**Background**
We make brush cutters with a small two-stroke engine. Older and lighter users tell us that they cannot pull fast enough to carry the engine over compression. We need a hand-pulled recoil starter that lets them start it with a slow pull. It goes on a mid-priced machine, so unit cost matters a good deal. We expect to build 200,000 a year.

**Goals**
- Turn the engine over compression, which resists with 4.9 N m, and crank on against 3 N m for at least three turns per pull.
- Need no more than 200 N at the hand, building up over at least 100 mm of rope instead of arriving as a jerk.
- Use a rope stroke of 650 to 900 mm.
- Take the rope back unaided, whether or not the engine fires, and hold the grip home with 2 to 6 N.
- Survive 10,000 starts, and a 500 N snatch at the end of the rope.
- Let a dealer change a broken rope with hand tools, without releasing a loaded spring.

**Constraints**
- Four M5 screws hold the starter to the crankcase, on a 72 mm square centred on the crankshaft.
- The engine carries two sprung pawls, which reach 8 mm past the mounting face into the starter. They fit a four-toothed driver, 41 mm over the tips and 32.4 mm at the roots, that ends level with the mounting face. It must turn anticlockwise, seen from the engine.
- The housing fits a 100 mm square and is at most 50 mm deep. The rope outlet may reach 70 mm from the shaft on one side.
- Mass is at most 350 g, as the user carries it all day.
- It works outdoors in dust, wet grass, fuel and oil.
- We mould plastics, press and turn metal, wind springs and assemble. Regular suppliers cover castings, sintered and headed parts, bearings, fasteners, cord, rubber and plating.

The designer's answer:

**What the hand meets**

At the start of a pull, the rope will leave the reel at a radius of 32 mm. Compression then asks for 4.9 N m / 0.032 m = 153 N. The 200 N limit allows that. A reel fixed to the driver would pass it on at once, though, and a slow hand would stall.

**Store the pull or gear it down**

A 2:1 gear would halve the force. But even 900 mm of rope turns a 30.5 mm radius only 4.7 times, which leaves 2.35 engine turns where three are asked.

I put a spiral spring between reel and driver instead. The engine holds the driver still while the hand winds the spring, and the spring then throws the engine over. It does not lower the peak torque; it spreads the build-up over the rope and adds stored energy.

**What the four screws leave room for**

The screws sit 50.9 mm from the shaft. With room for their heads and a 2.5 mm wall, the reel can be about 80 mm across, whatever the 100 mm square allows. The wall bends inward past each screw.

Everything therefore stacks along the shaft. From the back: 3 mm pad round the post, 4 mm floor, 1.2 mm gap, 0.5 mm spring cover, 5.3 mm for the rewind spring, 10.6 mm for the rope groove and its flanges, 11.8 mm for the drive spring's drum, 0.6 mm gap, a 2 mm disc and 9 mm teeth. That makes 48 mm.

The rope lies in two layers of two turns, at radii of 29 and 32 mm: 4π × 61 = 767 mm. Four turns side by side would widen the groove by 6.2 mm and take the depth to 54 mm. Three would still take it to 51 mm, and after the drive spring's half turn of lag they leave 2.5 turns of cranking.

**A drive spring that closes just past compression**

The strip is 1.6 × 12 mm, with about 890 mm in its six evenly spaced turns. At 180° it gives EIθ/L = 210,000 × 4.1 × 3.14 / 890 = 3.0 N m. At 265° the same sum gives 4.5 N m. Turns that settle on the hub shorten the free strip, so I expect 4.9 N m there, still to be tested. That point comes after 148 mm of rope.

Bending stress at 4.9 N m is 6M/wt² = 957 MPa, and I allow 1,080 for uneven bearing. A 1.2 mm strip would see 1,700 MPa, above the roughly 1,440 from which such strip still springs back. Wound solid on its 30 mm hub, the strip makes 6.9 turns, so it can never wind a full turn. The outer hook stops it sooner, at an estimated 285°, and from there it drives directly.

**Getting the rope back**

The rewind spring is 0.5 × 5 mm strip, 2,490 mm long, under the reel. At home it is wound four turns from its free coil: 110 N mm, or 3.5 N on the rope. At full stroke it is wound eight turns, at about 1,060 MPa. It then makes 20 turns round the post's foot, where 21.1 would be solid.

Both spirals run anticlockwise from the inside outward, so a pull tightens both.

**A moulded post under a sideways load**

Housing and post are one moulding in PA6-GF30, which is stiff and stands fuel. A pressed-in steel pin would be stronger, but adds a part and a joint in the floor.

If only one pawl bears, it pushes with 4.9 N m / 18.35 mm = 267 N, halfway up the teeth. At the step below the cam that gives 267 × 19.2 / 214 = 24 MPa. The root in the floor is worse, because the floor itself bends. So the floor is 4 mm against 2.5 mm walls, the foot is 27 mm across with an R1.5 blend, and the catch for the rewind spring ends above that blend.

That alone would not do. With one pawl bearing and 160 N on the rope, I estimate 78 MPa at the face of the blend in a plain 4 mm floor, against about 65 allowed for 10,000 starts. A pad on the back, 54 mm across, therefore makes the floor 7 mm thick round the post. Bending stress in a plate falls with the square of its thickness, which leaves 78 × (4/7)² = 25 MPa. At the pad's edge the bending is down to about 0.4 of that at the root, so the 4 mm floor sees some 0.4 × 78 = 31 MPa there.

**Reel and cam**

The reel is unfilled PA6, tough enough for snap arms. Two slides form the rope groove. Cored cells lie inside the groove, and one of them takes the rope's knot. A 0.5 mm galvanised knot plate closes them and gives the drive spring a flat floor. A drawn galvanised cover shuts in the rewind spring.

The cam disc is acetal and needs only a straight pull. Its teeth have steep driving faces and long ramps, so that it can slip backward under the pawls. Its hub carries the drive spring's eye and stands on the knot plate. A washer clamps to the post's end and not to the cam, so the stack keeps 0.3 mm of end play. Both bores run with 0.25 mm clearance.

**Outlet and handle**

A slanted pull would saw through plastic. A headed, zinc-plated steel eyelet lines the sleeve, and the rope bends over its R2.5 bell. The handle's collar comes home on the eyelet's cone. The handle is PA6-GF30, a T about 80 mm wide, hollow from the back.

**Bought parts**

I buy a 3 mm braided polyester rope, 950 mm long, and a 4.8 × 16 thread-forming screw. At this volume the mouldings, pressings and coiled springs all carry their own tools.

**Building it with the springs in view**

1. Fit the eyelet and flare it.
2. Press the rewind spring into the reel, snap on its cover, wind on the rope and snap in the knot plate.
3. Lay the cam disc teeth down, add the drive spring, and lower the reel over it.
4. Lead the rope through the eyelet, bring housing and stack together, and turn the reel until the rewind hook catches.
5. Fit washer and screw.
6. Thread and knot the handle, then carry the reel round by the notch in its rim to set the preload.

**Check against the brief**

- Hand force: 4.9 / 0.029 + 7.6 = 177 N on the inner layer, before friction. To be tested.
- Build-up: 148 mm by estimate. To be tested.
- Compression: the spring should carry the engine over at 265°, and drives directly once it is solid. To be tested with a slow pull.
- Cranking: 3.5 turns at 3 N m, or 3.25 if the teeth first run a quarter turn to meet the pawls. Met.
- Stroke: 767 mm. Met.
- Home force: 3.5 N before friction. To be tested, like the return against the pawls of a stopped engine.
- 10,000 starts: to be tested. With one pawl bearing and 160 N on the rope, I estimate 25 MPa at the face of the post's root blend and about 40 MPa in the corners of the steps above it, against about 65 allowed.
- 500 N at the rope's end: missed on a seized engine with one pawl bearing, where the post's steps see 120 MPa against about 110. They must be strengthened before a test means anything. I estimate that the handle bears 600 N.
- Rope change: screw, cam, slack drive spring and knot plate lift off, and the rewind spring stays shut in. Met.
- Screws and pawl driver: 72 mm square; 41 mm over four teeth, level with the face at rest and up to 0.3 mm proud within the end play. The pawls' tips clear the disc by 9 - 0.3 - 8 = 0.7 mm, and a pull turns it anticlockwise, seen from the engine. Met.
- Housing: 88 mm square without the rope outlet, and 48 mm deep. The outlet reaches 60 mm from the shaft, eyelet included. Met.
- Mass: about 399 g, of which the pad is 7 g. Missed. The drive spring alone is about 138 g, and I keep it because the slow pull depends on it. An equally stiff strip 49 g lighter would be about 1.43 mm thick, and on a seized engine 240 × (1.43/1.6)² = 192 N would already bend it. Will you accept 399 g?
- Dust, wet and fuel: to be tested, as nothing is sealed.
- Cost: not costed. Parts, tools and assembly have to be priced at 200,000 a year before release.

Other trade-offs:
- On a seized engine, a pull above roughly 240 N bends the drive spring locally. That stays open: either a stop between reel and cam takes the load first, or you agree that the spring is replaced after such a pull. At 500 N with one pawl bearing, the post's root would see 78 × 500 / 160 = 244 MPa at its face in a plain 4 mm floor, against about 110. The pad brings that down to 244 × (4/7)² = 80 MPa, and at its edge the 4 mm floor sees some 0.4 × 244 = 98 MPa. That leaves out the sharp corner where pad and floor meet, which need only raise it 1.13 times to pass 110, so the pad's edge must get a radius too.
- The post's two steps still miss those 110 MPa in the same pull. Below the cam it sees 24 × 500 / 160 = 75 MPa, which the R1.5 corner raises about 1.6 times, to 120 MPa. Below the reel it sees (267 × 29.5 + 160 × 5.3) / 433 = 20 MPa at 160 N, so 63 MPa at 500 N, which the R1 corner raises about 1.9 times, also to 120 MPa. Either could crack, and the user could then fall backward. Thicker journals or rounder corners have to be worked out together with the bores, the rewind spring's catch and the drive spring's eye, which leave little room.
- At 7 mm the pad cools more slowly than the walls and may hide voids, so the first mouldings must be cut open there.
- The housing wall runs 0.9 to 1.4 mm from the flanges where it is closest. In the corner lobes and at the nose the gap is wider than the rope, so there only rope tension keeps a turn in. Returns with a slack rope must be tried, and if a turn escapes, the housing needs ribs there.
- The knot plate's catch overlaps by just 0.5 mm, though the cam's hub holds the plate down once built.
- The handle has no guide but its rope.

The model that follows doesn't have the stronger steps or the radius at the pad's edge yet. Please don't release the starter until it has both, and you have settled the weight and what a pull on a seized engine may do to the drive spring.

design.py (build123d, millimetres) builds the pieces and their assembly, and ends with product, the parts list, where each made piece names the folder of its shop programs. Its other words: bodies: what moves as one, the first standing still; joins: how the copies of a body hold; joints: a tree, each at 0 in the pose drawn; holds_by: the pair that keeps a setting, or hand, or load; flexible: thin and springy; stops: copies that meet at the end of a range; couples: gears, screws, belts and cables; springs: their two ends; cables: drawn only; order: each copy with the way it comes from, and how far; show: about six seconds of the product at work; stands: false if it is held, hung or bolted down; mounted: what a wall, door or bench holds; set: formed after fitting; part_of: the larger machine; in_place: wound, tied or threaded where it sits; yearly: how many are made in a year; spec: the ratings, loads, sizes and flows of such a product.

FILE: design.py
"""Easy-start recoil starter for a brush cutter, lying on its back with the engine side up."""
import math

from build123d import *


TUB_DRAFT, DRAFT, FINE_DRAFT = 1.5, 1, 0.6  # on the housing's walls, on other walls, on ribs and journals
PLAY, END_PLAY, SPRING_PLAY, HOOK_PLAY, ROOT_R, LEAD_IN_R = 0.25, 0.3, 0.1, 0.2, 0.5, 1

# Housing
SIDE, CORNER_R, WALL = 88, 8, 2.5
DEPTH, BACK_R, LEDGE_T, FLOOR_T = 48, 5, 3.5, 4  # the floor is thicker than the walls, as it holds the post upright
RIM_H, RIM_EDGE_R, LEDGE_EDGE_R = 5, 0.8, 1.5
BOLT_PITCH, BOLT_HOLE_D, BOSS_D = 72, 5.5, 11.6  # mounting face: ISO 273 clearance holes for the engine's four M5 screws
TUB_R, LOBE, LOBE_R = 41.3, (39.5, 24), 6  # the tub's mouth: its radius at the sides and scalloped corners, and the lobes between
EJECTOR_AT, EJECTOR_D, EJECTOR_H = (38.5, 28), 4.5, 0.6
NOSE_ANGLE, NOSE_REACH, NOSE_SIDE, NOSE_W, NOSE_R, NOSE_BLEND_R = 218, 45, 36.5, 26, 6, 2
FOOT_D, FOOT_H, REEL_POST_D, CAM_POST_D, POST_WALL, SHOULDER_R = 27, 14, 17, 13, 3.5, 1.5  # the stepped post
FOOT_CONE = 2  # leads the rewind spring's first turn onto the foot
FOOT_R = 1.5  # blends the foot into the floor all round, below the rewind spring and its catch
PAD_D, PAD_T = 54, 3  # thickens the floor outward round the post, where a sideways load bends it most
PILOT_D, PILOT_DEPTH = 4.2, 16  # for the 4.8 thread-forming screw

# Rope outlet, measured along the rope from where it leaves the reel
EXIT_ANGLE, SLEEVE_D, SLEEVE_END, SLEEVE_EDGE_R = 228, 15.5, 43.5, 1
NECK_D, NECK_L = 14, 1.5  # the eyelet's head, between sleeve and collar
SEAT_AT, SEAT_W, SEAT_R = 35, 11.5, 5.2  # the pad inside the nose that the eyelet is flared on
EYELET_D, EYELET_HOLE_D, EYELET_T, EYELET_FLARE_D, BELL_R, CONE_L = 7, 7.1, 0.8, 9, 2.5, 1.2
ROPE_D = 3
KNOT_D, KNOT_Z = 7, 6

# Reel
REEL_D, REEL_RIM_T, REEL_POSE = 79.5, 1.6, 1.5
RIM_RIB_T, RIM_RIBS, NOTCH_W, NOTCH_R, STOP_RIB_AT, STOP_RIB_T = 2, 8, 3, 1, 15.3, 1.2
REEL_WALL, FLANGE_D, GROOVE_D, GROOVE_W, GROOVE_FLARE = 2.2, 78, 55, 6.2, 0.4
DRUM_H, WEB_T, WEBS, KNOT_HOLE_D, KNOT_WALL = 11.8, 1.7, 8, 3.5, 5.5
SKIRT_H, LUG_W, LUG_Z, LUG_BARB = 5.3, 5, (1.7, 3.3), 0.4  # the rewind spring's wall, and the lugs for its cover, from the wall's mouth
PLATE_D, PLATE_HOLE_D, PLATE_T = 53, 22.5, 0.5  # the drum's steel floor, over the knot
TONGUE_AT, TONGUE_W, TONGUE_L, TONGUE_ANGLE, TONGUE_R, TONGUE_WINDOW = 17.5, 5, 3.5, 30, 1, (7, 6.5)  # its two tongues
SNAP_W, SNAP_T, SNAP_BARB, SNAP_LAND = 6.5, 1, 0.5, 0.3  # the reel's arms that hook over them
BARB_SLOT, SHUT_DRAFT = (7.5, 2.4), 3  # the opening under each barb, and its draft, where steel shuts on steel

# Cam disc
DISC_D, CAM_EDGE_R = 73.5, 0.5
TEETH, TOOTH_ANGLE, TIP_D, ROOT_D, LAND_ANGLE, TIP_R, RAMP_R, GULLET_R = 4, 56.5, 41, 32.4, 48, 1.5, 9, 0.8
RECESS_D, CORING_D, CORING_AT, CORING_ANGLES = 27, 3, 17.2, (18, 40)
MARK_D, MARK_AT, MARK_ANGLE, MARK_DEPTH = 6.5, 25, 70, 0.1  # ejector marks
DISC_T, DISC_GAP, HUB_D, HUB_WALL, HUB_RIBS, FUNNEL = 2, 0.6, 30, 2, 4, 0.8

# Spiral springs: the strip, the inner eye's radius and curl, the outer hook's radius, tail and place in degrees, and the radius at every half turn.
# Both run anticlockwise from the eye outward, so a pull winds them tighter.
DRIVE = dict(t=1.6, w=12, eye=2.8, curl=290, hook=2.8, tail=9, angle=261, radii=[15.9 + (31.3 - 15.9) * k / 12 for k in range(13)])
REWIND = dict(t=0.5, w=5, eye=1.7, curl=180, hook=2, tail=10, angle=100,
              radii=[13.8, 13.9, 14.7, 16, 17.5, 19, 20.3, *(21.3 + 0.45 * k for k in range(26))])
DRIVE_WIND, PEAK_WIND, CRANKING_WIND = 285, 265, 180  # degrees until it is solid, at compression, and in cranking
REWIND_PRELOAD = 1440  # degrees from the free coil: the pocket holds 2.1 turns of it, the rope 1.9
REWIND_LEAD = (0.4, 0.6, 0.8)  # the first half turns' share of it: the coil opens gradually, so unhooked its first turn lies centred, clear of the foot
COVER_HOLE_D, COVER_T, COVER_H, COVER_BEND_R = 28, 0.5, 5, 1.2  # the drawn lid that shuts the rewind spring in the reel

# Washer and screw
WASHER_D, HEAD_D, CROSS_L, CROSS_W, CROSS_POSE = 20, 9.1, 5.2, 1.2, 28
WASHER_HOLE_D, WASHER_T, SCREW_D, SCREW_L, HEAD_H = 5.3, 1.2, 4.8, 16, 4

# Handle: x runs along the rope from the collar's face. An arm has a finger side, a back corner and a sunken panel (x, y, corner radius).
GRIP_T, GRIP_EDGE_R, STEM_W, CROWN, ARM_TIP_R = 13, 1.8, 12, 48.5, 2.2
COLLAR_D, COLLAR_L, COLLAR_EDGE_R, COLLAR_SLOPE = 20.5, 9, 2.5, 0.5
ARMS = [dict(fingers=[(34, -4.2), (30.5, -18), (26, -27)], crotch=7, back=(31.5, -31.5),
             panel=[(25, -9, 0), (30, -4.3, 2), (44, -6.5, 6.5), (42, -16.5, 9), (31.5, -27, 2), (23.5, -17, 0)]),
        dict(fingers=[(35, 4.2), (32, 25.5), (24.5, 50.5)], crotch=8, back=(34.5, 47.5),
             panel=[(25, 10, 0), (30.5, 4.8, 2), (45.5, 6, 8.5), (40.5, 27, 60), (32.5, 44.5, 2), (21, 44.5, 0)])]
PANEL_DEPTH, PANEL_R, CROWN_NOTCH_W, CROWN_NOTCH_DEPTH = 1, 4, 15.5, 3.3
GRAIN_PITCH, GRAIN_D, GRAIN_H = 1.6, 0.6, 0.2
HOLLOW_W, HOLLOW_ENDS, HOLLOW_FLOOR = 8, (-26.5, 44.5), 3
KNOT_SEAT, PASSAGE_D, STEM_CORE, COLLAR_CUP_D, COLLAR_CUP_L = 32, 3.5, [(7, 8), (4, 7)], 12, 6

# The stack on the post, and the rope on the reel: two layers of two turns
REEL_T = GROOVE_W + 2 * REEL_WALL
ROPE_Z, DRUM_Z = FOOT_H + REEL_T / 2, FOOT_H + REEL_T
SHOULDER_Z, DISC_Z = DRUM_Z - END_PLAY, DRUM_Z + DRUM_H + DISC_GAP
POST_H = DISC_Z + DISC_T + END_PLAY  # the cam's hub stands on the drum's floor, so the whole stack has one end play
COLLAR_AT = SLEEVE_END + NECK_L
WRAP_RADII = [(GROOVE_D + ROPE_D) / 2, (GROOVE_D + 3 * ROPE_D) / 2]
KNOT_AT = (GROOVE_D - KNOT_D) / 2 - KNOT_WALL
STROKE, STROKE_ANGLE = round(4 * math.pi * sum(WRAP_RADII)), 720 * len(WRAP_RADII)
EXIT = Rot(Z=EXIT_ANGLE) * Pos(0, -WRAP_RADII[-1], ROPE_Z)
OUTLET = Plane(EXIT * Plane.YZ.location)
UP = (Align.CENTER, Align.CENTER, Align.MIN)


def polar(radius, angle):
    return Vector(radius, 0).rotate(Axis.Z, angle)


def lean(height, draft=FINE_DRAFT):
    return height * math.tan(math.radians(draft))


def eye_at(spring):
    return spring["radii"][0] - spring["eye"]


def groove_r(spring):
    return spring["eye"] + spring["t"] / 2 + HOOK_PLAY


def stub_at(spring):
    return spring["radii"][-1] + spring["hook"]


def pocket_r(spring):
    return spring["radii"][-1] + spring["t"] / 2 + HOOK_PLAY


def wall_r(spring):
    return pocket_r(spring) + lean(spring["w"]) + REEL_WALL


COVER_R, COVER_WINDOW = wall_r(REWIND) + HOOK_PLAY, (LUG_W + 2 * PLAY, LUG_Z[1] - LUG_Z[0] + 2 * SPRING_PLAY)
TONGUE_TIP = Vector(TONGUE_AT, -TONGUE_R) + polar(TONGUE_R + PLATE_T, 90 - TONGUE_ANGLE) + polar(TONGUE_L, -TONGUE_ANGLE)
SNAP_AT, BARB_Z = TONGUE_TIP.X + SPRING_PLAY, REEL_T - PLATE_T + TONGUE_TIP.Y + lean(SNAP_BARB + SPRING_PLAY, TONGUE_ANGLE)


def round_corner(sketch, point, radius):
    fillet(sketch.vertices().sort_by_distance(Vector(point))[0], radius)


def tub_outline(grow=0):
    with BuildSketch() as outline:
        with BuildLine():
            for k in range(4):
                a, b, c = (Vector(p).rotate(Axis.Z, 90 * k) for p in ((LOBE[0], -LOBE[1]), LOBE, LOBE[::-1]))
                ThreePointArc(a, polar(TUB_R, 90 * k), b)
                ThreePointArc(b, polar(TUB_R, 90 * k + 45), c)
        make_face()
        fillet(outline.vertices(), LOBE_R)
        if grow:
            offset(amount=grow)
    return outline.sketch


def square_outline(inset=0):
    with BuildSketch() as outline:
        RectangleRounded(SIDE - 2 * inset, SIDE - 2 * inset, CORNER_R - inset)
    return outline.sketch


def with_nose(outline, inset=0):
    """An outline with the rope nose blended onto its left side."""
    corner = Vector(NOSE_REACH - inset, inset - NOSE_SIDE).rotate(Axis.Z, NOSE_ANGLE)
    with BuildSketch() as joined:
        add(outline)
        with Locations(corner):
            Rectangle(NOSE_W, NOSE_W, rotation=NOSE_ANGLE, align=(Align.MAX, Align.MIN))
        round_corner(joined, corner, NOSE_R - inset)
        for end in (-1, 1):
            round_corner(joined, (inset - SIDE / 2, end * NOSE_W / 2), NOSE_BLEND_R)
    return joined.sketch


def drafted(outline, bottom, top=DEPTH, edge_r=0):
    """The walls of an outline on the mounting face, between two heights, with draft and a rounded lower edge."""
    with BuildPart() as body:
        extrude(Pos(Z=bottom) * outline, top - bottom, dir=(0, 0, 1))
        draft(body.faces().filter_by(Plane.XY, reverse=True), Plane.XY.offset(DEPTH), -TUB_DRAFT)
        if edge_r:
            fillet(body.faces().sort_by(Axis.Z)[0].edges(), edge_r)
    return body.part


def make_housing():
    ledge, under, floor = DEPTH - RIM_H, DEPTH - RIM_H - LEDGE_T, PAD_T + FLOOR_T
    with BuildPart() as rim:
        add(drafted(with_nose(square_outline()), under))
        add(drafted(with_nose(square_outline(WALL), WALL), under), mode=Mode.SUBTRACT)
        fillet(rim.faces().sort_by(Axis.Z)[-1].edges(), RIM_EDGE_R)
    with BuildPart() as seat:
        with BuildSketch(Plane(EXIT).offset(-ROPE_Z)):
            with Locations((SEAT_AT - lean(ROPE_Z), 0)):
                Rectangle(SEAT_W, SEAT_W, align=(Align.MIN, Align.CENTER))
        extrude(amount=ROPE_Z + SEAT_W / 2)
        draft(seat.faces().filter_by(Plane.XY, reverse=True), Plane.XY, FINE_DRAFT)
        fillet(seat.faces().sort_by(Axis.Z)[-1].edges().filter_by(Axis(OUTLET.origin, OUTLET.z_dir)), SEAT_R)
    with BuildPart() as sleeve:
        length = SLEEVE_END - SEAT_AT + WALL
        with Locations(OUTLET.offset(SEAT_AT - WALL)):
            Cone(SLEEVE_D / 2 + lean(length), SLEEVE_D / 2, length, align=UP)
        fillet(sleeve.edges().filter_by(GeomType.CIRCLE).sort_by(SortBy.RADIUS)[0], SLEEVE_EDGE_R)
    with BuildPart() as housing:
        # tub and rope nose, then the corner ledges and the rim
        add(drafted(with_nose(tub_outline(WALL)), PAD_T, under, BACK_R))
        add(drafted(square_outline(WALL / 4), under, ledge))
        add(sleeve.part)
        add(drafted(tub_outline(), ledge - 2 * LEDGE_EDGE_R), mode=Mode.SUBTRACT)
        fillet(housing.faces().sort_by(Axis.Z)[-1].inner_wires()[0].edges(), LEDGE_EDGE_R)
        add(drafted(with_nose(tub_outline(), WALL), floor, edge_r=BACK_R - WALL) - seat.part, mode=Mode.SUBTRACT)
        add(rim.part)
        # the eyelet's hole
        with Locations(OUTLET.offset(SEAT_AT - WALL)):
            Cone(EYELET_HOLE_D / 2 - lean(WALL), EYELET_HOLE_D / 2 + lean(length - WALL), length, align=UP, mode=Mode.SUBTRACT)
        # bolt bosses and ejector pads
        with Locations((0, 0, ledge)):
            with GridLocations(BOLT_PITCH, BOLT_PITCH, 2, 2):
                Cone(BOSS_D / 2 + lean(RIM_H, DRAFT), BOSS_D / 2, RIM_H, align=UP)
                Cylinder(BOLT_HOLE_D / 2, 2 * RIM_H, mode=Mode.SUBTRACT)
            with PolarLocations(0, 4), Locations(EJECTOR_AT, EJECTOR_AT[::-1]):
                Cylinder(EJECTOR_D / 2, EJECTOR_H, align=UP)
        # post: a foot for the rewind spring, a journal for the reel and one for the cam disc
        steps = [(FOOT_D / 2, floor, FOOT_H), (REEL_POST_D / 2, FOOT_H, SHOULDER_Z), (CAM_POST_D / 2, SHOULDER_Z, POST_H)]
        with BuildSketch(Plane.XZ) as post:
            Polygon((0, floor), *(p for r, z0, z1 in steps for p in ((r, z0), (r - lean(z1 - z0), z1))), (0, POST_H), align=None)
            round_corner(post, (REEL_POST_D / 2, FOOT_H), LEAD_IN_R)
            round_corner(post, (CAM_POST_D / 2, SHOULDER_Z), SHOULDER_R)
            chamfer(post.vertices().sort_by_distance((FOOT_D / 2, FOOT_H))[0], FOOT_CONE)
        revolve(axis=Axis.Z)
        fillet(housing.edges().sort_by_distance((0, FOOT_D / 2, floor))[0], FOOT_R)
        # the catch: a pull draws the spring's hook onto a round nose; turned backward, the hook rides out along the flat
        turn, flat = Rot(Z=REWIND["angle"] + REEL_POSE), eye_at(REWIND) - groove_r(REWIND) - HOOK_PLAY
        nose = REWIND["eye"] - REWIND["t"] / 2 - SPRING_PLAY
        with BuildSketch(Plane(turn).offset(FOOT_H - SKIRT_H - SPRING_PLAY)):
            with Locations((flat, nose / 2)):
                Rectangle(FOOT_D / 4, FOOT_D / 2, align=(Align.MIN, Align.MAX))
            with Locations((eye_at(REWIND) + SPRING_PLAY, nose)):
                SlotCenterToCenter(2 * nose, 2 * nose, rotation=90, mode=Mode.SUBTRACT)
        extrude(amount=SKIRT_H + SPRING_PLAY, taper=-FINE_DRAFT, mode=Mode.SUBTRACT)
        with Locations((0, 0, POST_H - PILOT_DEPTH)):
            Cone(PILOT_D / 2 - lean(PILOT_DEPTH), PILOT_D / 2, PILOT_DEPTH, align=UP, mode=Mode.SUBTRACT)
        # the pad on the floor's back; the post is cored through it
        Cone(PAD_D / 2 - PAD_T, PAD_D / 2, PAD_T, align=UP)
        with BuildSketch(Plane(turn)):
            Circle(FOOT_D / 2 - POST_WALL)
            with Locations((flat - WALL, WALL)):
                Rectangle(FOOT_D, FOOT_D, align=(Align.MIN, Align.MAX), mode=Mode.SUBTRACT)
        extrude(amount=FOOT_H - FLOOR_T, taper=DRAFT, mode=Mode.SUBTRACT)
        with BuildSketch():
            Circle(REEL_POST_D / 2 - POST_WALL)
        extrude(amount=POST_H - PILOT_DEPTH - WALL, taper=DRAFT, mode=Mode.SUBTRACT)
    return housing.part


def hook_wall(spring):
    """The wall round a spring, at its mouth: a window lets the outer hook through, and it pulls on the wall's thickened end."""
    inner, window = wall_r(spring) - REEL_WALL, spring["hook"] + spring["t"] / 2 + 2 * HOOK_PLAY
    with BuildSketch() as wall:
        Circle(wall_r(spring))
        Circle(inner, mode=Mode.SUBTRACT)
        with Locations((stub_at(spring), 0)):
            Rectangle(2 * window, window, align=(Align.CENTER, Align.MIN), mode=Mode.SUBTRACT)
        with BuildLine(mode=Mode.PRIVATE):
            stub = CenterArc((0, 0), stub_at(spring), -2 * spring["tail"], 2 * spring["tail"])
        SlotArc(stub, 2 * (stub_at(spring) - inner))
    return Rot(Z=spring["angle"]) * wall.sketch


def barb_slots():
    """The room under the snap arms' barbs, open through the reel's floor."""
    with BuildPart() as slots:
        with BuildSketch():
            with PolarLocations(SNAP_AT + lean(BARB_Z, SHUT_DRAFT), 2, start_angle=90):
                Rectangle(*BARB_SLOT[::-1], align=(Align.MAX, Align.CENTER))
        extrude(amount=BARB_Z, taper=SHUT_DRAFT)
    return slots.part


def snap_arm():
    """It stands on a cell's floor. Its head keys the knot plate by its window, and stays below the drive spring."""
    head, barb = REEL_T - HOOK_PLAY, TONGUE_TIP.X - SNAP_BARB
    root, top = (SNAP_AT + lean(BARB_Z - z, SHUT_DRAFT) for z in (REEL_WALL, head))
    with BuildPart() as arm:
        with BuildSketch(Plane.YZ):
            Polygon((root, REEL_WALL), (root + SNAP_T, REEL_WALL), (top + SNAP_T, head), (top + HOOK_PLAY, head),
                    (barb, BARB_Z + SNAP_LAND), (barb, BARB_Z), (SNAP_AT, BARB_Z), align=None)
        extrude(amount=SNAP_W / 2, both=True)
        draft(arm.faces().filter_by(Axis.X), Plane.XY.offset(REEL_WALL), FINE_DRAFT)
    return arm.part


def make_reel():
    bore, root, rim = (REEL_POST_D + PLAY) / 2, GROOVE_D / 2, REEL_D / 2
    ceiling, top, skirt = REEL_T - REEL_WALL, REEL_T + DRUM_H, wall_r(REWIND)
    with BuildPart() as reel:
        # rope sheave, with the drum standing on it
        with BuildSketch(Plane.XZ) as section:
            Polygon((bore, 0), (FLANGE_D / 2, 0), (FLANGE_D / 2, REEL_WALL - GROOVE_FLARE), (root, REEL_WALL), (root, ceiling),
                    (rim, ceiling + GROOVE_FLARE), (rim - lean(top - ceiling), top), (0, top), (0, REEL_T), (bore - lean(REEL_T), REEL_T), align=None)
            round_corner(section, (bore, 0), LEAD_IN_R)
            for z in (REEL_WALL, ceiling):
                round_corner(section, (root, z), ROPE_D / 3)
        revolve(axis=Axis.Z)
        # the drive spring's room and the slots of the double rim
        with BuildSketch(Plane.XY.offset(top)):
            Circle(rim - REEL_RIM_T)
            add(hook_wall(DRIVE), mode=Mode.SUBTRACT)
            with PolarLocations(stub_at(DRIVE), RIM_RIBS):
                Rectangle(rim, RIM_RIB_T, align=(Align.MIN, Align.CENTER), mode=Mode.SUBTRACT)
            with Locations((stub_at(DRIVE), 0)):
                Rectangle(rim, NOTCH_W + 2 * REEL_RIM_T, align=(Align.MIN, Align.CENTER), mode=Mode.SUBTRACT)
            with Locations((-STOP_RIB_AT, -math.sqrt(stub_at(DRIVE) ** 2 - STOP_RIB_AT ** 2))):
                Rectangle(STOP_RIB_T, rim, align=(Align.CENTER, Align.MAX), mode=Mode.SUBTRACT)
        extrude(amount=-DRUM_H, taper=FINE_DRAFT, mode=Mode.SUBTRACT)
        # the notch that holds the rope while the preload is set
        with BuildSketch(Plane.XY.offset(top)):
            with Locations((rim, 0)):
                Rectangle(2 * (rim - pocket_r(DRIVE) - REEL_WALL), NOTCH_W)
        extrude(amount=ceiling - top, taper=FINE_DRAFT, mode=Mode.SUBTRACT)
        fillet([reel.edges().sort_by_distance((rim, side * NOTCH_W / 2, REEL_T + DRUM_H / 2))[0] for side in (-1, 1)], NOTCH_R)
        # the rewind spring's wall, with two ramped lugs for its cover
        with BuildSketch(Plane.XY.offset(-SKIRT_H)):
            add(hook_wall(REWIND))
        extrude(amount=SKIRT_H, taper=-FINE_DRAFT)
        fillet(reel.edges().sort_by_distance((0, -skirt, -SKIRT_H))[0], COVER_BEND_R)
        with BuildSketch(Plane.XZ.shift_origin((skirt, 0, -SKIRT_H))):
            Polygon((-LUG_BARB, LUG_Z[0]), (HOOK_PLAY + LUG_BARB, LUG_Z[1] - LUG_BARB), (HOOK_PLAY + LUG_BARB, LUG_Z[1]), (-LUG_BARB, LUG_Z[1]), align=None)
        mirror(extrude(amount=LUG_W / 2, both=True), about=Plane.YZ)
        # a rebate for the knot plate, and under it cored cells between webs; one takes the rope's knot, behind a thicker wall
        with BuildSketch(Plane.XY.offset(REEL_T)):
            Circle(PLATE_D / 2 + HOOK_PLAY)
            Circle(bore + REEL_WALL, mode=Mode.SUBTRACT)
        extrude(amount=-PLATE_T, mode=Mode.SUBTRACT)
        with BuildSketch(Plane.XY.offset(REEL_T - PLATE_T)):
            Circle(root - REEL_WALL)
            Circle(bore + REEL_WALL, mode=Mode.SUBTRACT)
            with PolarLocations(0, WEBS, start_angle=180 / WEBS):
                Rectangle(root, WEB_T, align=(Align.MIN, Align.CENTER), mode=Mode.SUBTRACT)
            with Locations((KNOT_WALL - root, 0)):
                Rectangle(root, root, align=(Align.MAX, Align.CENTER), mode=Mode.SUBTRACT)
        extrude(amount=PLATE_T - ceiling, taper=FINE_DRAFT, mode=Mode.SUBTRACT)
        with Locations((-root, 0, KNOT_Z)):
            Cylinder(KNOT_HOLE_D / 2, 3 * KNOT_WALL, rotation=(0, 90, 0), mode=Mode.SUBTRACT)
        # two snap arms keep the knot plate in its rebate
        add(barb_slots(), mode=Mode.SUBTRACT)
        with PolarLocations(0, 2):
            add(snap_arm())
    return reel.part

def make_cam_disc():
    top, hub_l, bore = DEPTH - DISC_Z, DISC_Z - DRUM_Z, (CAM_POST_D + PLAY) / 2
    eye = polar(eye_at(DRIVE), DRIVE["angle"] + REEL_POSE)
    with BuildPart() as disc:
        with BuildSketch():
            Circle(DISC_D / 2)
        extrude(amount=DISC_T, taper=DRAFT)
        fillet(disc.faces().sort_by(Axis.Z)[-1].edges(), CAM_EDGE_R)
        # four teeth: a radial driving face, a land, and a ramp that slips under the engine's pawls
        angles = [TOOTH_ANGLE + 360 / TEETH * k for k in range(TEETH)]
        with BuildSketch(Plane.XY.offset(DISC_T)) as cam:
            with BuildLine():
                for a in angles:
                    Line(polar(ROOT_D / 2, a - 360 / TEETH), polar(TIP_D / 2, a - LAND_ANGLE))
                    RadiusArc(polar(TIP_D / 2, a - LAND_ANGLE), polar(TIP_D / 2, a), -TIP_D / 2)
                    Line(polar(TIP_D / 2, a), polar(ROOT_D / 2, a))
            make_face()
            for a in angles:
                round_corner(cam, polar(TIP_D / 2, a), TIP_R)
                round_corner(cam, polar(TIP_D / 2, a - LAND_ANGLE), RAMP_R)
                round_corner(cam, polar(ROOT_D / 2, a), GULLET_R)
        extrude(amount=top - DISC_T, taper=FINE_DRAFT)
        with BuildSketch(Plane.XY.offset(top)):
            Circle(RECESS_D / 2)
        extrude(amount=DISC_T - top, taper=DRAFT, mode=Mode.SUBTRACT)
        floor, brim = disc.faces().filter_by(Plane.XY).group_by(Axis.Z)[1].sort_by(SortBy.AREA)
        fillet(floor.edges() + brim.inner_wires()[0].edges(), ROOT_R)
        fillet(disc.faces().sort_by(Axis.Z)[-1].edges(), CAM_EDGE_R)
        with BuildSketch(Plane.XY.offset(top)):
            for a in CORING_ANGLES:
                with PolarLocations(CORING_AT, TEETH, start_angle=a):
                    Circle(CORING_D / 2)
        extrude(amount=DISC_T - top, taper=FINE_DRAFT, mode=Mode.SUBTRACT)
        with Locations((0, 0, DISC_T)), PolarLocations(MARK_AT, TEETH, start_angle=MARK_ANGLE):
            Hole(MARK_D / 2, MARK_DEPTH)
        # hollow hub, with a groove for the drive spring's eye and a funnel that leads it in
        with Locations((0, 0, -hub_l)):
            Cone(HUB_D / 2 - lean(hub_l), HUB_D / 2, hub_l, align=UP)
        fillet(disc.faces().sort_by(Axis.Z)[0].edges(), LEAD_IN_R)
        with BuildSketch(Plane.XY.offset(-hub_l)):
            Circle(HUB_D / 2 - HUB_WALL)
            Circle(bore + HUB_WALL, mode=Mode.SUBTRACT)
            with PolarLocations(0, HUB_RIBS, start_angle=DRIVE["angle"] + REEL_POSE):
                Rectangle(HUB_D, WEB_T, align=(Align.MIN, Align.CENTER), mode=Mode.SUBTRACT)
            with Locations(eye):
                Circle(groove_r(DRIVE) + 1.5 * HUB_WALL, mode=Mode.SUBTRACT)
        extrude(amount=hub_l, taper=FINE_DRAFT, mode=Mode.SUBTRACT)
        with Locations((0, 0, -hub_l)):
            Cone(bore, bore - lean(hub_l + DISC_T), hub_l + DISC_T, align=UP, mode=Mode.SUBTRACT)
            with Locations(eye):
                Cone(groove_r(DRIVE) + lean(hub_l), groove_r(DRIVE), hub_l, align=UP, mode=Mode.SUBTRACT)
                Cone(groove_r(DRIVE) + FUNNEL, groove_r(DRIVE), 2 * FUNNEL, align=UP, mode=Mode.SUBTRACT)
        fillet(disc.edges().sort_by_distance((0, bore, -hub_l))[0], LEAD_IN_R)
    return disc.part


def spring_bends(spring):
    """(radius, angle) of each bend from the inside outward: the eye, the half turns, then the hook and its tail the other way."""
    radii = spring["radii"]
    turns = [((a + b) / 2, 180) for a, b in zip(radii, radii[1:])]
    return [(spring["eye"], spring["curl"]), *turns, (spring["hook"], -180), (stub_at(spring) + spring["hook"], -spring["tail"])]


def make_spring(spring):
    with BuildPart() as coil:
        with BuildSketch():
            with BuildLine():
                ends = []
                for side in (-spring["t"] / 2, spring["t"] / 2):
                    point, way = Vector(eye_at(spring), 0) + polar(spring["eye"] + side, -spring["curl"]), polar(1, 90 - spring["curl"])
                    first = point
                    for radius, angle in spring_bends(spring):
                        arc = JernArc(point, way, radius + (side if angle > 0 else -side), angle)
                        point, way = arc @ 1, arc % 1
                    ends.append((first, point))
                for a, b in zip(*ends):
                    Line(a, b)
            make_face()
        extrude(amount=spring["w"], dir=(0, 0, 1))
    return coil.part


def make_drive_spring():
    return make_spring(DRIVE)


def make_rewind_spring():
    return make_spring(REWIND)


def make_ring(outer, hole, thickness):
    with BuildPart() as ring:
        Cylinder(outer / 2, thickness, align=UP)
        Hole(hole / 2)
    return ring.part


def make_spring_cover():
    notch = 2 * (stub_at(REWIND) * math.radians(REWIND["tail"]) + REWIND["hook"] + REWIND["t"])
    with BuildPart() as cover:
        with Locations((0, 0, -COVER_T)):
            Cylinder(COVER_R + COVER_T, COVER_H + COVER_T, align=UP)
        fillet(cover.faces().sort_by(Axis.Z)[0].edges(), COVER_BEND_R + COVER_T)
        offset(amount=-COVER_T, openings=cover.faces().sort_by(Axis.Z)[-1])
        Hole(COVER_HOLE_D / 2)
        # two windows snap over the reel's lugs, and a notch clears the spring's outer hook
        with Locations((0, 0, sum(LUG_Z) / 2)):
            Box(3 * COVER_R, *COVER_WINDOW, mode=Mode.SUBTRACT)
        with Locations((0, REWIND["radii"][-1], 0)):
            Box(notch, COVER_R, 3 * COVER_H, align=(Align.CENTER, Align.MIN, Align.CENTER), mode=Mode.SUBTRACT)
    return cover.part


def make_knot_plate():
    """A ring with a tongue in each of two windows, bent down to pass under the reel's barbs."""
    start = TONGUE_AT - PLATE_T
    inner, outer = ((TONGUE_AT + lean(TONGUE_R + z, TONGUE_ANGLE / 2), z) for z in (0, PLATE_T))
    with BuildPart() as plate:
        add(make_ring(PLATE_D, PLATE_HOLE_D, PLATE_T))
        with BuildSketch():
            with PolarLocations(start, 2, start_angle=90):
                RectangleRounded(*TONGUE_WINDOW[::-1], PLATE_T / 2, align=(Align.MIN, Align.CENTER))
        extrude(amount=PLATE_T, mode=Mode.SUBTRACT)
        with BuildSketch(Plane.YZ) as tongue:
            Polygon((start, 0), inner, tuple(TONGUE_TIP - polar(PLATE_T, 90 - TONGUE_ANGLE)), tuple(TONGUE_TIP), outer, (start, PLATE_T), align=None)
            round_corner(tongue, inner, TONGUE_R)
            round_corner(tongue, outer, TONGUE_R + PLATE_T)
        mirror(extrude(amount=TONGUE_W / 2, both=True), about=Plane.XZ)
    return plate.part


def make_washer():
    return make_ring(WASHER_D, WASHER_HOLE_D, WASHER_T)


def make_eyelet():
    """The head stands on the sleeve's end: the rope runs over its bell, and its cone centres the handle. The tail is flared after fitting."""
    bore, barrel, seat, top = EYELET_D / 2 - EYELET_T, EYELET_D / 2, SEAT_AT - SLEEVE_END, NECK_L + CONE_L
    with BuildPart() as eyelet:
        with BuildSketch(Plane.XZ) as section:
            Polygon((bore, seat - EYELET_T), (EYELET_FLARE_D / 2, seat - EYELET_T), (EYELET_FLARE_D / 2, seat), (barrel, seat), (barrel, 0),
                    (NECK_D / 2, 0), (NECK_D / 2, NECK_L), (NECK_D / 2 - CONE_L, top), (bore, top), align=None)
            for corner, radius in (((bore, top), BELL_R), ((NECK_D / 2 - CONE_L, top), ROOT_R), ((NECK_D / 2, 0), ROOT_R), ((bore, seat - EYELET_T), EYELET_T)):
                round_corner(section, corner, radius)
        revolve(axis=Axis.Z)
    return eyelet.part


def finger_side(arm):
    """The stem's side and the arm's finger side, as one line."""
    with BuildLine(mode=Mode.PRIVATE) as line:
        Line((COLLAR_L - COLLAR_EDGE_R, math.copysign(STEM_W / 2, arm["back"][1])), arm["fingers"][0])
        ThreePointArc(*arm["fingers"])
    return line.line


def arm_block(arm, inset, half, edge_r):
    """All that lies behind an arm's finger side, half a handle thick, rounded where the fingers bear."""
    tip, far = arm["fingers"][-1], -math.copysign(STEM_W, arm["back"][1])
    with BuildPart() as block:
        with BuildSketch() as plan:
            with BuildLine():
                add(side := finger_side(arm))
                Polyline(tip, (2 * CROWN, 2 * tip[1]), (2 * CROWN, far), (COLLAR_L - COLLAR_EDGE_R, far), side.edges()[0] @ 0)
            make_face()
            round_corner(plan, arm["fingers"][0], arm["crotch"])
            offset(amount=-inset, kind=Kind.INTERSECTION)
        extrude(amount=half, dir=(0, 0, 1))
        draft(block.faces().filter_by(Plane.XY, reverse=True), Plane.XY, DRAFT)
        fillet(block.faces().sort_by(Axis.Z)[-1].edges().filter_by(GeomType.CIRCLE), edge_r)
    return block.part


def grain_points(panel, pad):
    """The tops of the pips: a staggered grid inside the panel, wherever its pad faces upward."""
    field, count = Face(panel.outer_wire().offset_2d(-2 * GRAIN_D)), round(CROWN / GRAIN_PITCH)
    grid = [Vector(i + j % 2 / 2, j) * GRAIN_PITCH for i in range(count) for j in range(-count, count)]
    hits = [hit for p in grid if field.is_inside(p) for hit in pad.find_intersection_points(Axis(p, (0, 0, 1)))]
    return [point + (0, 0, GRAIN_H) for point, normal in hits if normal.Z > math.cos(math.pi / 4)]


def make_handle():
    half = GRIP_T / 2
    with BuildPart() as hollow:
        with BuildSketch(Plane.YZ.offset(CROWN)):
            with Locations((sum(HOLLOW_ENDS) / 2, 0)):
                RectangleRounded(HOLLOW_ENDS[1] - HOLLOW_ENDS[0], HOLLOW_W, HOLLOW_W / 3)
        extrude(amount=-CROWN / 2, taper=DRAFT)
        with BuildSketch():
            with BuildLine():
                short, long = ([Vector(p) + (HOLLOW_FLOOR, 0) for p in arm["fingers"]] for arm in ARMS)
                ThreePointArc(*short)
                Line(short[0], long[0])
                ThreePointArc(*long)
                Polyline(long[-1], (2 * CROWN, long[-1].Y), (2 * CROWN, short[-1].Y), short[-1])
            make_face()
            Polygon((KNOT_SEAT, KNOT_D / 2), (KNOT_SEAT, -KNOT_D / 2), (KNOT_SEAT + KNOT_D, -KNOT_D), (KNOT_SEAT + KNOT_D, KNOT_D), align=None)
        extrude(amount=half, both=True, mode=Mode.INTERSECT)
    with BuildPart() as handle:
        # upper half of stem and arms
        with BuildSketch() as plan:
            with BuildLine():
                sides = [finger_side(arm) for arm in ARMS]
                Line(*(side.edges()[0] @ 0 for side in sides))
                for arm, side in zip(ARMS, sides):
                    add(side)
                    Line(arm["fingers"][-1], arm["back"])
                    TangentArc((CROWN, 0), arm["back"], tangent=(0, arm["back"][1]))
            make_face()
            for arm in ARMS:
                for point, radius in ((arm["fingers"][0], arm["crotch"]), (arm["fingers"][-1], ARM_TIP_R), (arm["back"], ARM_TIP_R)):
                    round_corner(plan, point, radius)
        extrude(amount=half, dir=(0, 0, 1))
        draft(handle.faces().filter_by(Plane.XY, reverse=True), Plane.XY, DRAFT)
        fillet(handle.faces().sort_by(Axis.Z)[-1].edges().sort_by(Axis.X)[1:], GRIP_EDGE_R)
        # sunken, grained panels
        for arm in ARMS:
            pad = arm_block(arm, PANEL_DEPTH / 2, half - PANEL_DEPTH, PANEL_R)
            with BuildPart(mode=Mode.PRIVATE) as skin:
                with BuildSketch(Plane.XY.offset(GRIP_T)) as panel:
                    Polygon(*(p[:2] for p in arm["panel"]), align=None)
                    for *point, radius in arm["panel"][1:-1]:
                        round_corner(panel, point, radius)
                extrude(amount=GRIP_T, dir=(0, 0, -1), taper=DRAFT)
                add(pad, mode=Mode.SUBTRACT)
            add(skin.part, mode=Mode.SUBTRACT)
            with Locations(grain_points(panel.sketch_local.face(), pad)):
                Cone(GRAIN_D, GRAIN_D / 2, PANEL_DEPTH, align=(Align.CENTER, Align.CENTER, Align.MAX))
        mirror(about=Plane.XY)
        # collar
        with BuildSketch() as collar:
            Polygon((0, 0), (COLLAR_L + COLLAR_SLOPE, 0), (COLLAR_L - COLLAR_SLOPE, COLLAR_D / 2), (0, COLLAR_D / 2), align=None)
            round_corner(collar, (COLLAR_L, COLLAR_D / 2), COLLAR_EDGE_R)
            round_corner(collar, (0, COLLAR_D / 2), SLEEVE_EDGE_R)
        revolve(axis=Axis.X)
        # hollow back, its notch, and the rope's passage from the collar's cup, countersunk for the eyelet's cone, to the knot's seat
        add(hollow.part, mode=Mode.SUBTRACT)
        with BuildSketch():
            with Locations((CROWN, 0)):
                Trapezoid(CROWN_NOTCH_W, CROWN_NOTCH_DEPTH, 45, rotation=90, align=(Align.CENTER, Align.MIN))
        extrude(amount=half, both=True, mode=Mode.SUBTRACT)
        with Locations(Plane.YZ):
            Cone(COLLAR_CUP_D / 2, COLLAR_CUP_D / 2 - lean(COLLAR_CUP_L, DRAFT), COLLAR_CUP_L, align=UP, mode=Mode.SUBTRACT)
            Cone(NECK_D / 2, NECK_D / 2 - CONE_L, CONE_L, align=UP, mode=Mode.SUBTRACT)
        for x, size in zip((COLLAR_CUP_L, KNOT_SEAT - HOLLOW_FLOOR), STEM_CORE):
            with BuildSketch(Plane.YZ.offset(x)):
                RectangleRounded(*size, ROPE_D / 2)
        loft(mode=Mode.SUBTRACT)
        with Locations(Plane.YZ.offset(KNOT_SEAT)):
            Hole(PASSAGE_D / 2, 2 * HOLLOW_FLOOR)
    return handle.part


def make_screw():
    with BuildPart() as screw:
        with BuildSketch(Plane.XZ):
            with BuildLine():
                Polyline((0, HEAD_H), (0, -SCREW_L), (SCREW_D / 8, -SCREW_L), (SCREW_D / 2, 0.8 * SCREW_D - SCREW_L),
                         (SCREW_D / 2, 0), (HEAD_D / 2, 0), (HEAD_D / 2, HEAD_H / 2))
                TangentArc((0, HEAD_H), (HEAD_D / 2, HEAD_H / 2), tangent=(1, 0))
            make_face()
        revolve(axis=Axis.Z)
        with BuildSketch(Plane.XZ):
            Polygon((-CROSS_L / 2, HEAD_H), (-CROSS_W / 2, HEAD_H / 5), (CROSS_W / 2, HEAD_H / 5), (CROSS_L / 2, HEAD_H), align=None)
        wing = extrude(amount=CROSS_W / 2, both=True, mode=Mode.SUBTRACT)
        add(wing, rotation=(0, 0, 90), mode=Mode.SUBTRACT)
    return screw.part


def make_rope():
    """The turns that lie in the groove, and the end that is knotted inside the reel."""
    with BuildPart() as rope:
        with BuildSketch(Plane.XZ):
            with Locations((sum(WRAP_RADII) / 2, REEL_T / 2)):
                Rectangle(1.2 * ROPE_D, 1.2 * ROPE_D)
                with GridLocations(ROPE_D, ROPE_D, 2, 2):
                    Circle(ROPE_D / 2)
        revolve(axis=Axis.Z)
        with Locations((-KNOT_AT, 0, KNOT_Z)):
            Sphere(KNOT_D / 2)
            Cylinder(ROPE_D / 2, sum(WRAP_RADII) / 2 - KNOT_AT, rotation=(0, -90, 0), align=UP)
    return rope.part


def make_rope_end():
    """The same rope's outer end: from the reel through eyelet and handle to its knot."""
    start = math.sqrt((WRAP_RADII[-1] + ROPE_D) ** 2 - WRAP_RADII[-1] ** 2)
    with BuildPart() as end:
        with Locations((COLLAR_AT + KNOT_SEAT, 0, 0)):
            Cylinder(KNOT_D / 2, KNOT_D, rotation=(0, 90, 0), align=UP)
            fillet(end.edges().filter_by(GeomType.CIRCLE), ROPE_D / 3)
            Cylinder(ROPE_D / 2, COLLAR_AT + KNOT_SEAT - start, rotation=(0, -90, 0), align=UP)
    return end.part


REEL_AT = Pos(Z=FOOT_H) * Rot(Z=REEL_POSE)
REWIND_AT = Pos(Z=FOOT_H - SKIRT_H + SPRING_PLAY) * Rot(Z=REEL_POSE + REWIND["angle"])
DRIVE_AT = Pos(Z=DRUM_Z + SPRING_PLAY) * Rot(Z=REEL_POSE + DRIVE["angle"])

if __name__ == "__main__":
    assembly = Compound(children=[
        Location((0, 0, 0)) * make_housing(),  # Housing
        OUTLET.offset(SLEEVE_END).location * make_eyelet(),  # Eyelet
        REWIND_AT * make_rewind_spring(),  # Rewind spring
        REEL_AT * Pos(Z=-SKIRT_H) * make_spring_cover(),  # Spring cover
        REEL_AT * make_reel(),  # Reel
        REEL_AT * make_rope(),  # Rope
        REEL_AT * Pos(Z=REEL_T - PLATE_T) * make_knot_plate(),  # Knot plate
        DRIVE_AT * make_drive_spring(),  # Drive spring
        Location((0, 0, DISC_Z)) * make_cam_disc(),  # Cam disc
        Location((0, 0, POST_H)) * make_washer(),  # Washer
        Location((0, 0, POST_H + WASHER_T), (0, 0, CROSS_POSE)) * make_screw(),  # Centre screw
        EXIT * Pos(X=COLLAR_AT) * make_handle(),  # Handle
        EXIT * make_rope_end(),  # Rope end
    ])


def spot(place, x=0, y=0, z=0):
    return list((place * Pos(x, y, z)).position)


OUT, ABOVE, BELOW = list(OUTLET.z_dir), [0, 0, 1], [0, 0, -1]
CRANKING_TORQUE, PEAK_TORQUE, PROOF_PULL = 3, 4.9, 500  # N m in a brisk pull and at the engine's compression; N at the rope's end
PAWL_R = (TIP_D + ROOT_D) / 4  # where the engine's pawls bear on the teeth
ROPE = {"bought": "braided starter rope 3 mm x 950", "material": "polyester", "finish": "white fabric"}
product = {
    "name": "Easy-start recoil starter",
    "yearly": 200000,
    "part_of": "brush cutter engine",
    "mounted": ["Housing-1"],
    "stands": False,
    "pieces": {
        "Housing": {"folder": "housing", "material": "PA6-GF30", "finish": "#2e3032 plastic"},
        "Eyelet": {"folder": "eyelet", "material": "cold-heading steel C10C", "finish": "blackened steel", "set": True},  # black-passivated zinc
        "Rewind spring": {"folder": "rewind_spring", "material": "spring steel", "finish": "blackened steel", "flexible": True},
        "Reel": {"folder": "reel", "material": "PA6", "finish": "#d5ddd0 plastic"},
        # "Rope", "Rope end" and the cable between them are one bought rope
        "Rope": {**ROPE, "grams": 5},
        "Drive spring": {"folder": "drive_spring", "material": "spring steel", "finish": "blackened steel"},
        "Spring cover": {"folder": "spring_cover", "material": "galvanised steel DX51D", "finish": "zinc steel"},
        "Knot plate": {"folder": "knot_plate", "material": "galvanised steel DX51D", "finish": "zinc steel"},
        "Cam disc": {"folder": "cam_disc", "material": "acetal (POM)", "finish": "#e6ecdc plastic"},
        "Washer": {"folder": "washer", "material": "steel DC01", "finish": "zinc steel"},
        "Centre screw": {"bought": f"TAPPING {SCREW_D}x{SCREW_L}", "finish": "blackened steel"},
        "Handle": {"folder": "handle", "material": "PA6-GF30", "finish": "#2e3032 plastic"},
        "Rope end": {**ROPE, "grams": 0.3},
    },
    "bodies": {"frame": ["Housing-1"], "reel": ["Reel-1", "Rope-1", "Spring cover-1", "Knot plate-1"], "cam": ["Cam disc-1"], "handle": ["Handle-1", "Rope end-1"]},
    "joins": [["Eyelet-1", "Housing-1", "stake"], ["Rope-1", "Reel-1", "linked"], ["Spring cover-1", "Reel-1", "snap"], ["Knot plate-1", "Reel-1", "snap"]],
    "joints": [
        # the handle hangs free on its rope and the hand leads it
        {"name": "pull", "type": "slide", "on": "frame", "moves": "handle", "at": spot(EXIT, COLLAR_AT), "axis": OUT, "range": [0, STROKE]},
        {"name": "reel", "type": "hinge", "on": "frame", "moves": "reel", "at": [0, 0, ROPE_Z], "axis": ABOVE, "range": [0, STROKE_ANGLE]},
        # the engine's pawls hold the cam back until the drive spring overcomes compression; if the engine is blocked, the spring closes solid on the hub
        {"name": "wind", "type": "hinge", "on": "reel", "moves": "cam", "at": [0, 0, DISC_Z], "axis": ABOVE, "range": [-DRIVE_WIND, 0], "holds_by": "load"},
    ],
    "stops": [{"joint": "pull", "at": 0, "between": ["Handle-1", "Eyelet-1"]}],
    # the rope turns the reel, and its knot there ends the stroke; its radius falls from the outer layer to the inner, taken as their mean
    "couples": [{"follows": "reel", "drive": "pull", "ratio": STROKE_ANGLE / STROKE, "cable": True}],
    "springs": [
        {"copy": "Rewind spring-1", "from": ["frame", spot(REWIND_AT, eye_at(REWIND), 0, REWIND["w"] / 2)], "to": ["reel", spot(REWIND_AT, stub_at(REWIND), 0, REWIND["w"] / 2)]},
        {"copy": "Drive spring-1", "from": ["cam", spot(DRIVE_AT, eye_at(DRIVE), 0, DRIVE["w"] / 2)], "to": ["reel", spot(DRIVE_AT, stub_at(DRIVE), 0, DRIVE["w"] / 2)]},
    ],
    "cables": [{"d": ROPE_D, "finish": "white fabric", "through": [
        ["reel", spot(Rot(Z=-15) * EXIT), list(polar(1, EXIT_ANGLE - 15))], ["frame", spot(EXIT), OUT], ["frame", spot(EXIT, SEAT_AT), OUT],
        ["handle", spot(EXIT, COLLAR_AT + KNOT_SEAT), OUT]]}],
    "spec": {
        "size": [None, None, DEPTH],
        "mates": [["Housing-1", f"holes {BOLT_PITCH}"]],
        # the cam follows the reel, CRANKING_WIND behind it
        "work": [{"drive": "pull", "by": "arm", "out": "reel", "travel": STROKE_ANGLE, "newtons": 1000 * CRANKING_TORQUE}],
        "loads": [{"on": "Handle-1", "newtons": PROOF_PULL, "way": OUT}, {"on": "Reel-1", "newtons": PROOF_PULL, "way": OUT, "at": spot(EXIT)},
                  {"joint": "reel", "newton_metres": PEAK_TORQUE}, {"joint": "wind", "newton_metres": PEAK_TORQUE},
                  # compression on one pawl alone
                  {"on": "Cam disc-1", "newtons": round(1000 * PEAK_TORQUE / PAWL_R), "way": list(polar(1, TOOTH_ANGLE - 90)),
                   "at": spot(Rot(Z=TOOTH_ANGLE), PAWL_R, 0, (DISC_Z + DISC_T + DEPTH) / 2)}],
    },

    "order": [
        {"put": ["Housing-1"]},
        {"put": ["Eyelet-1"], "from": OUT, "travel": 20},
        # the rewind spring is pressed into the reel from its transport ring, and the cover is hooked on one lug and snapped over the other
        {"group": "reel", "steps": [
            {"put": ["Reel-1"]},
            {"put": ["Rewind spring-1"], "from": BELOW, "travel": 15},
            {"put": ["Spring cover-1"], "from": BELOW, "travel": 15},
            {"put": ["Rope-1"], "in_place": "wound"},
            {"put": ["Knot plate-1"], "from": ABOVE, "travel": 20}]},
        # the stack is built teeth down on the bench, so the drive spring's eye and hook both go home in plain view
        {"group": "stack", "steps": [
            {"put": ["Cam disc-1"]},
            {"put": ["Drive spring-1"], "from": BELOW, "travel": 20},
            {"put": ["@reel"], "from": BELOW, "travel": 25}]},
        # the rope's end is led through the eyelet first; the reel is then turned until the rewind spring's hook drops in and catches
        {"put": ["@stack"], "from": ABOVE, "travel": 50},
        {"put": ["Washer-1"], "from": ABOVE, "travel": 20},
        {"put": ["Centre screw-1"], "from": ABOVE, "travel": 30},
        {"put": ["Handle-1"], "from": OUT, "travel": 30},
        # the rope is knotted in the handle; then the reel is carried round by its notch to preload the rewind spring
        {"put": ["Rope end-1"], "in_place": "threaded"},
    ],
    "show": [
        {"move": {"pull": STROKE * PEAK_WIND / STROKE_ANGLE, "wind": -PEAK_WIND}, "seconds": 2},
        {"move": {"pull": 0.4 * STROKE, "wind": -CRANKING_WIND}, "seconds": 0.5},
        {"move": {"pull": 0.6 * STROKE}, "seconds": 1},
        {"move": {"pull": 0, "wind": 0}, "seconds": 2.5},
    ],
}
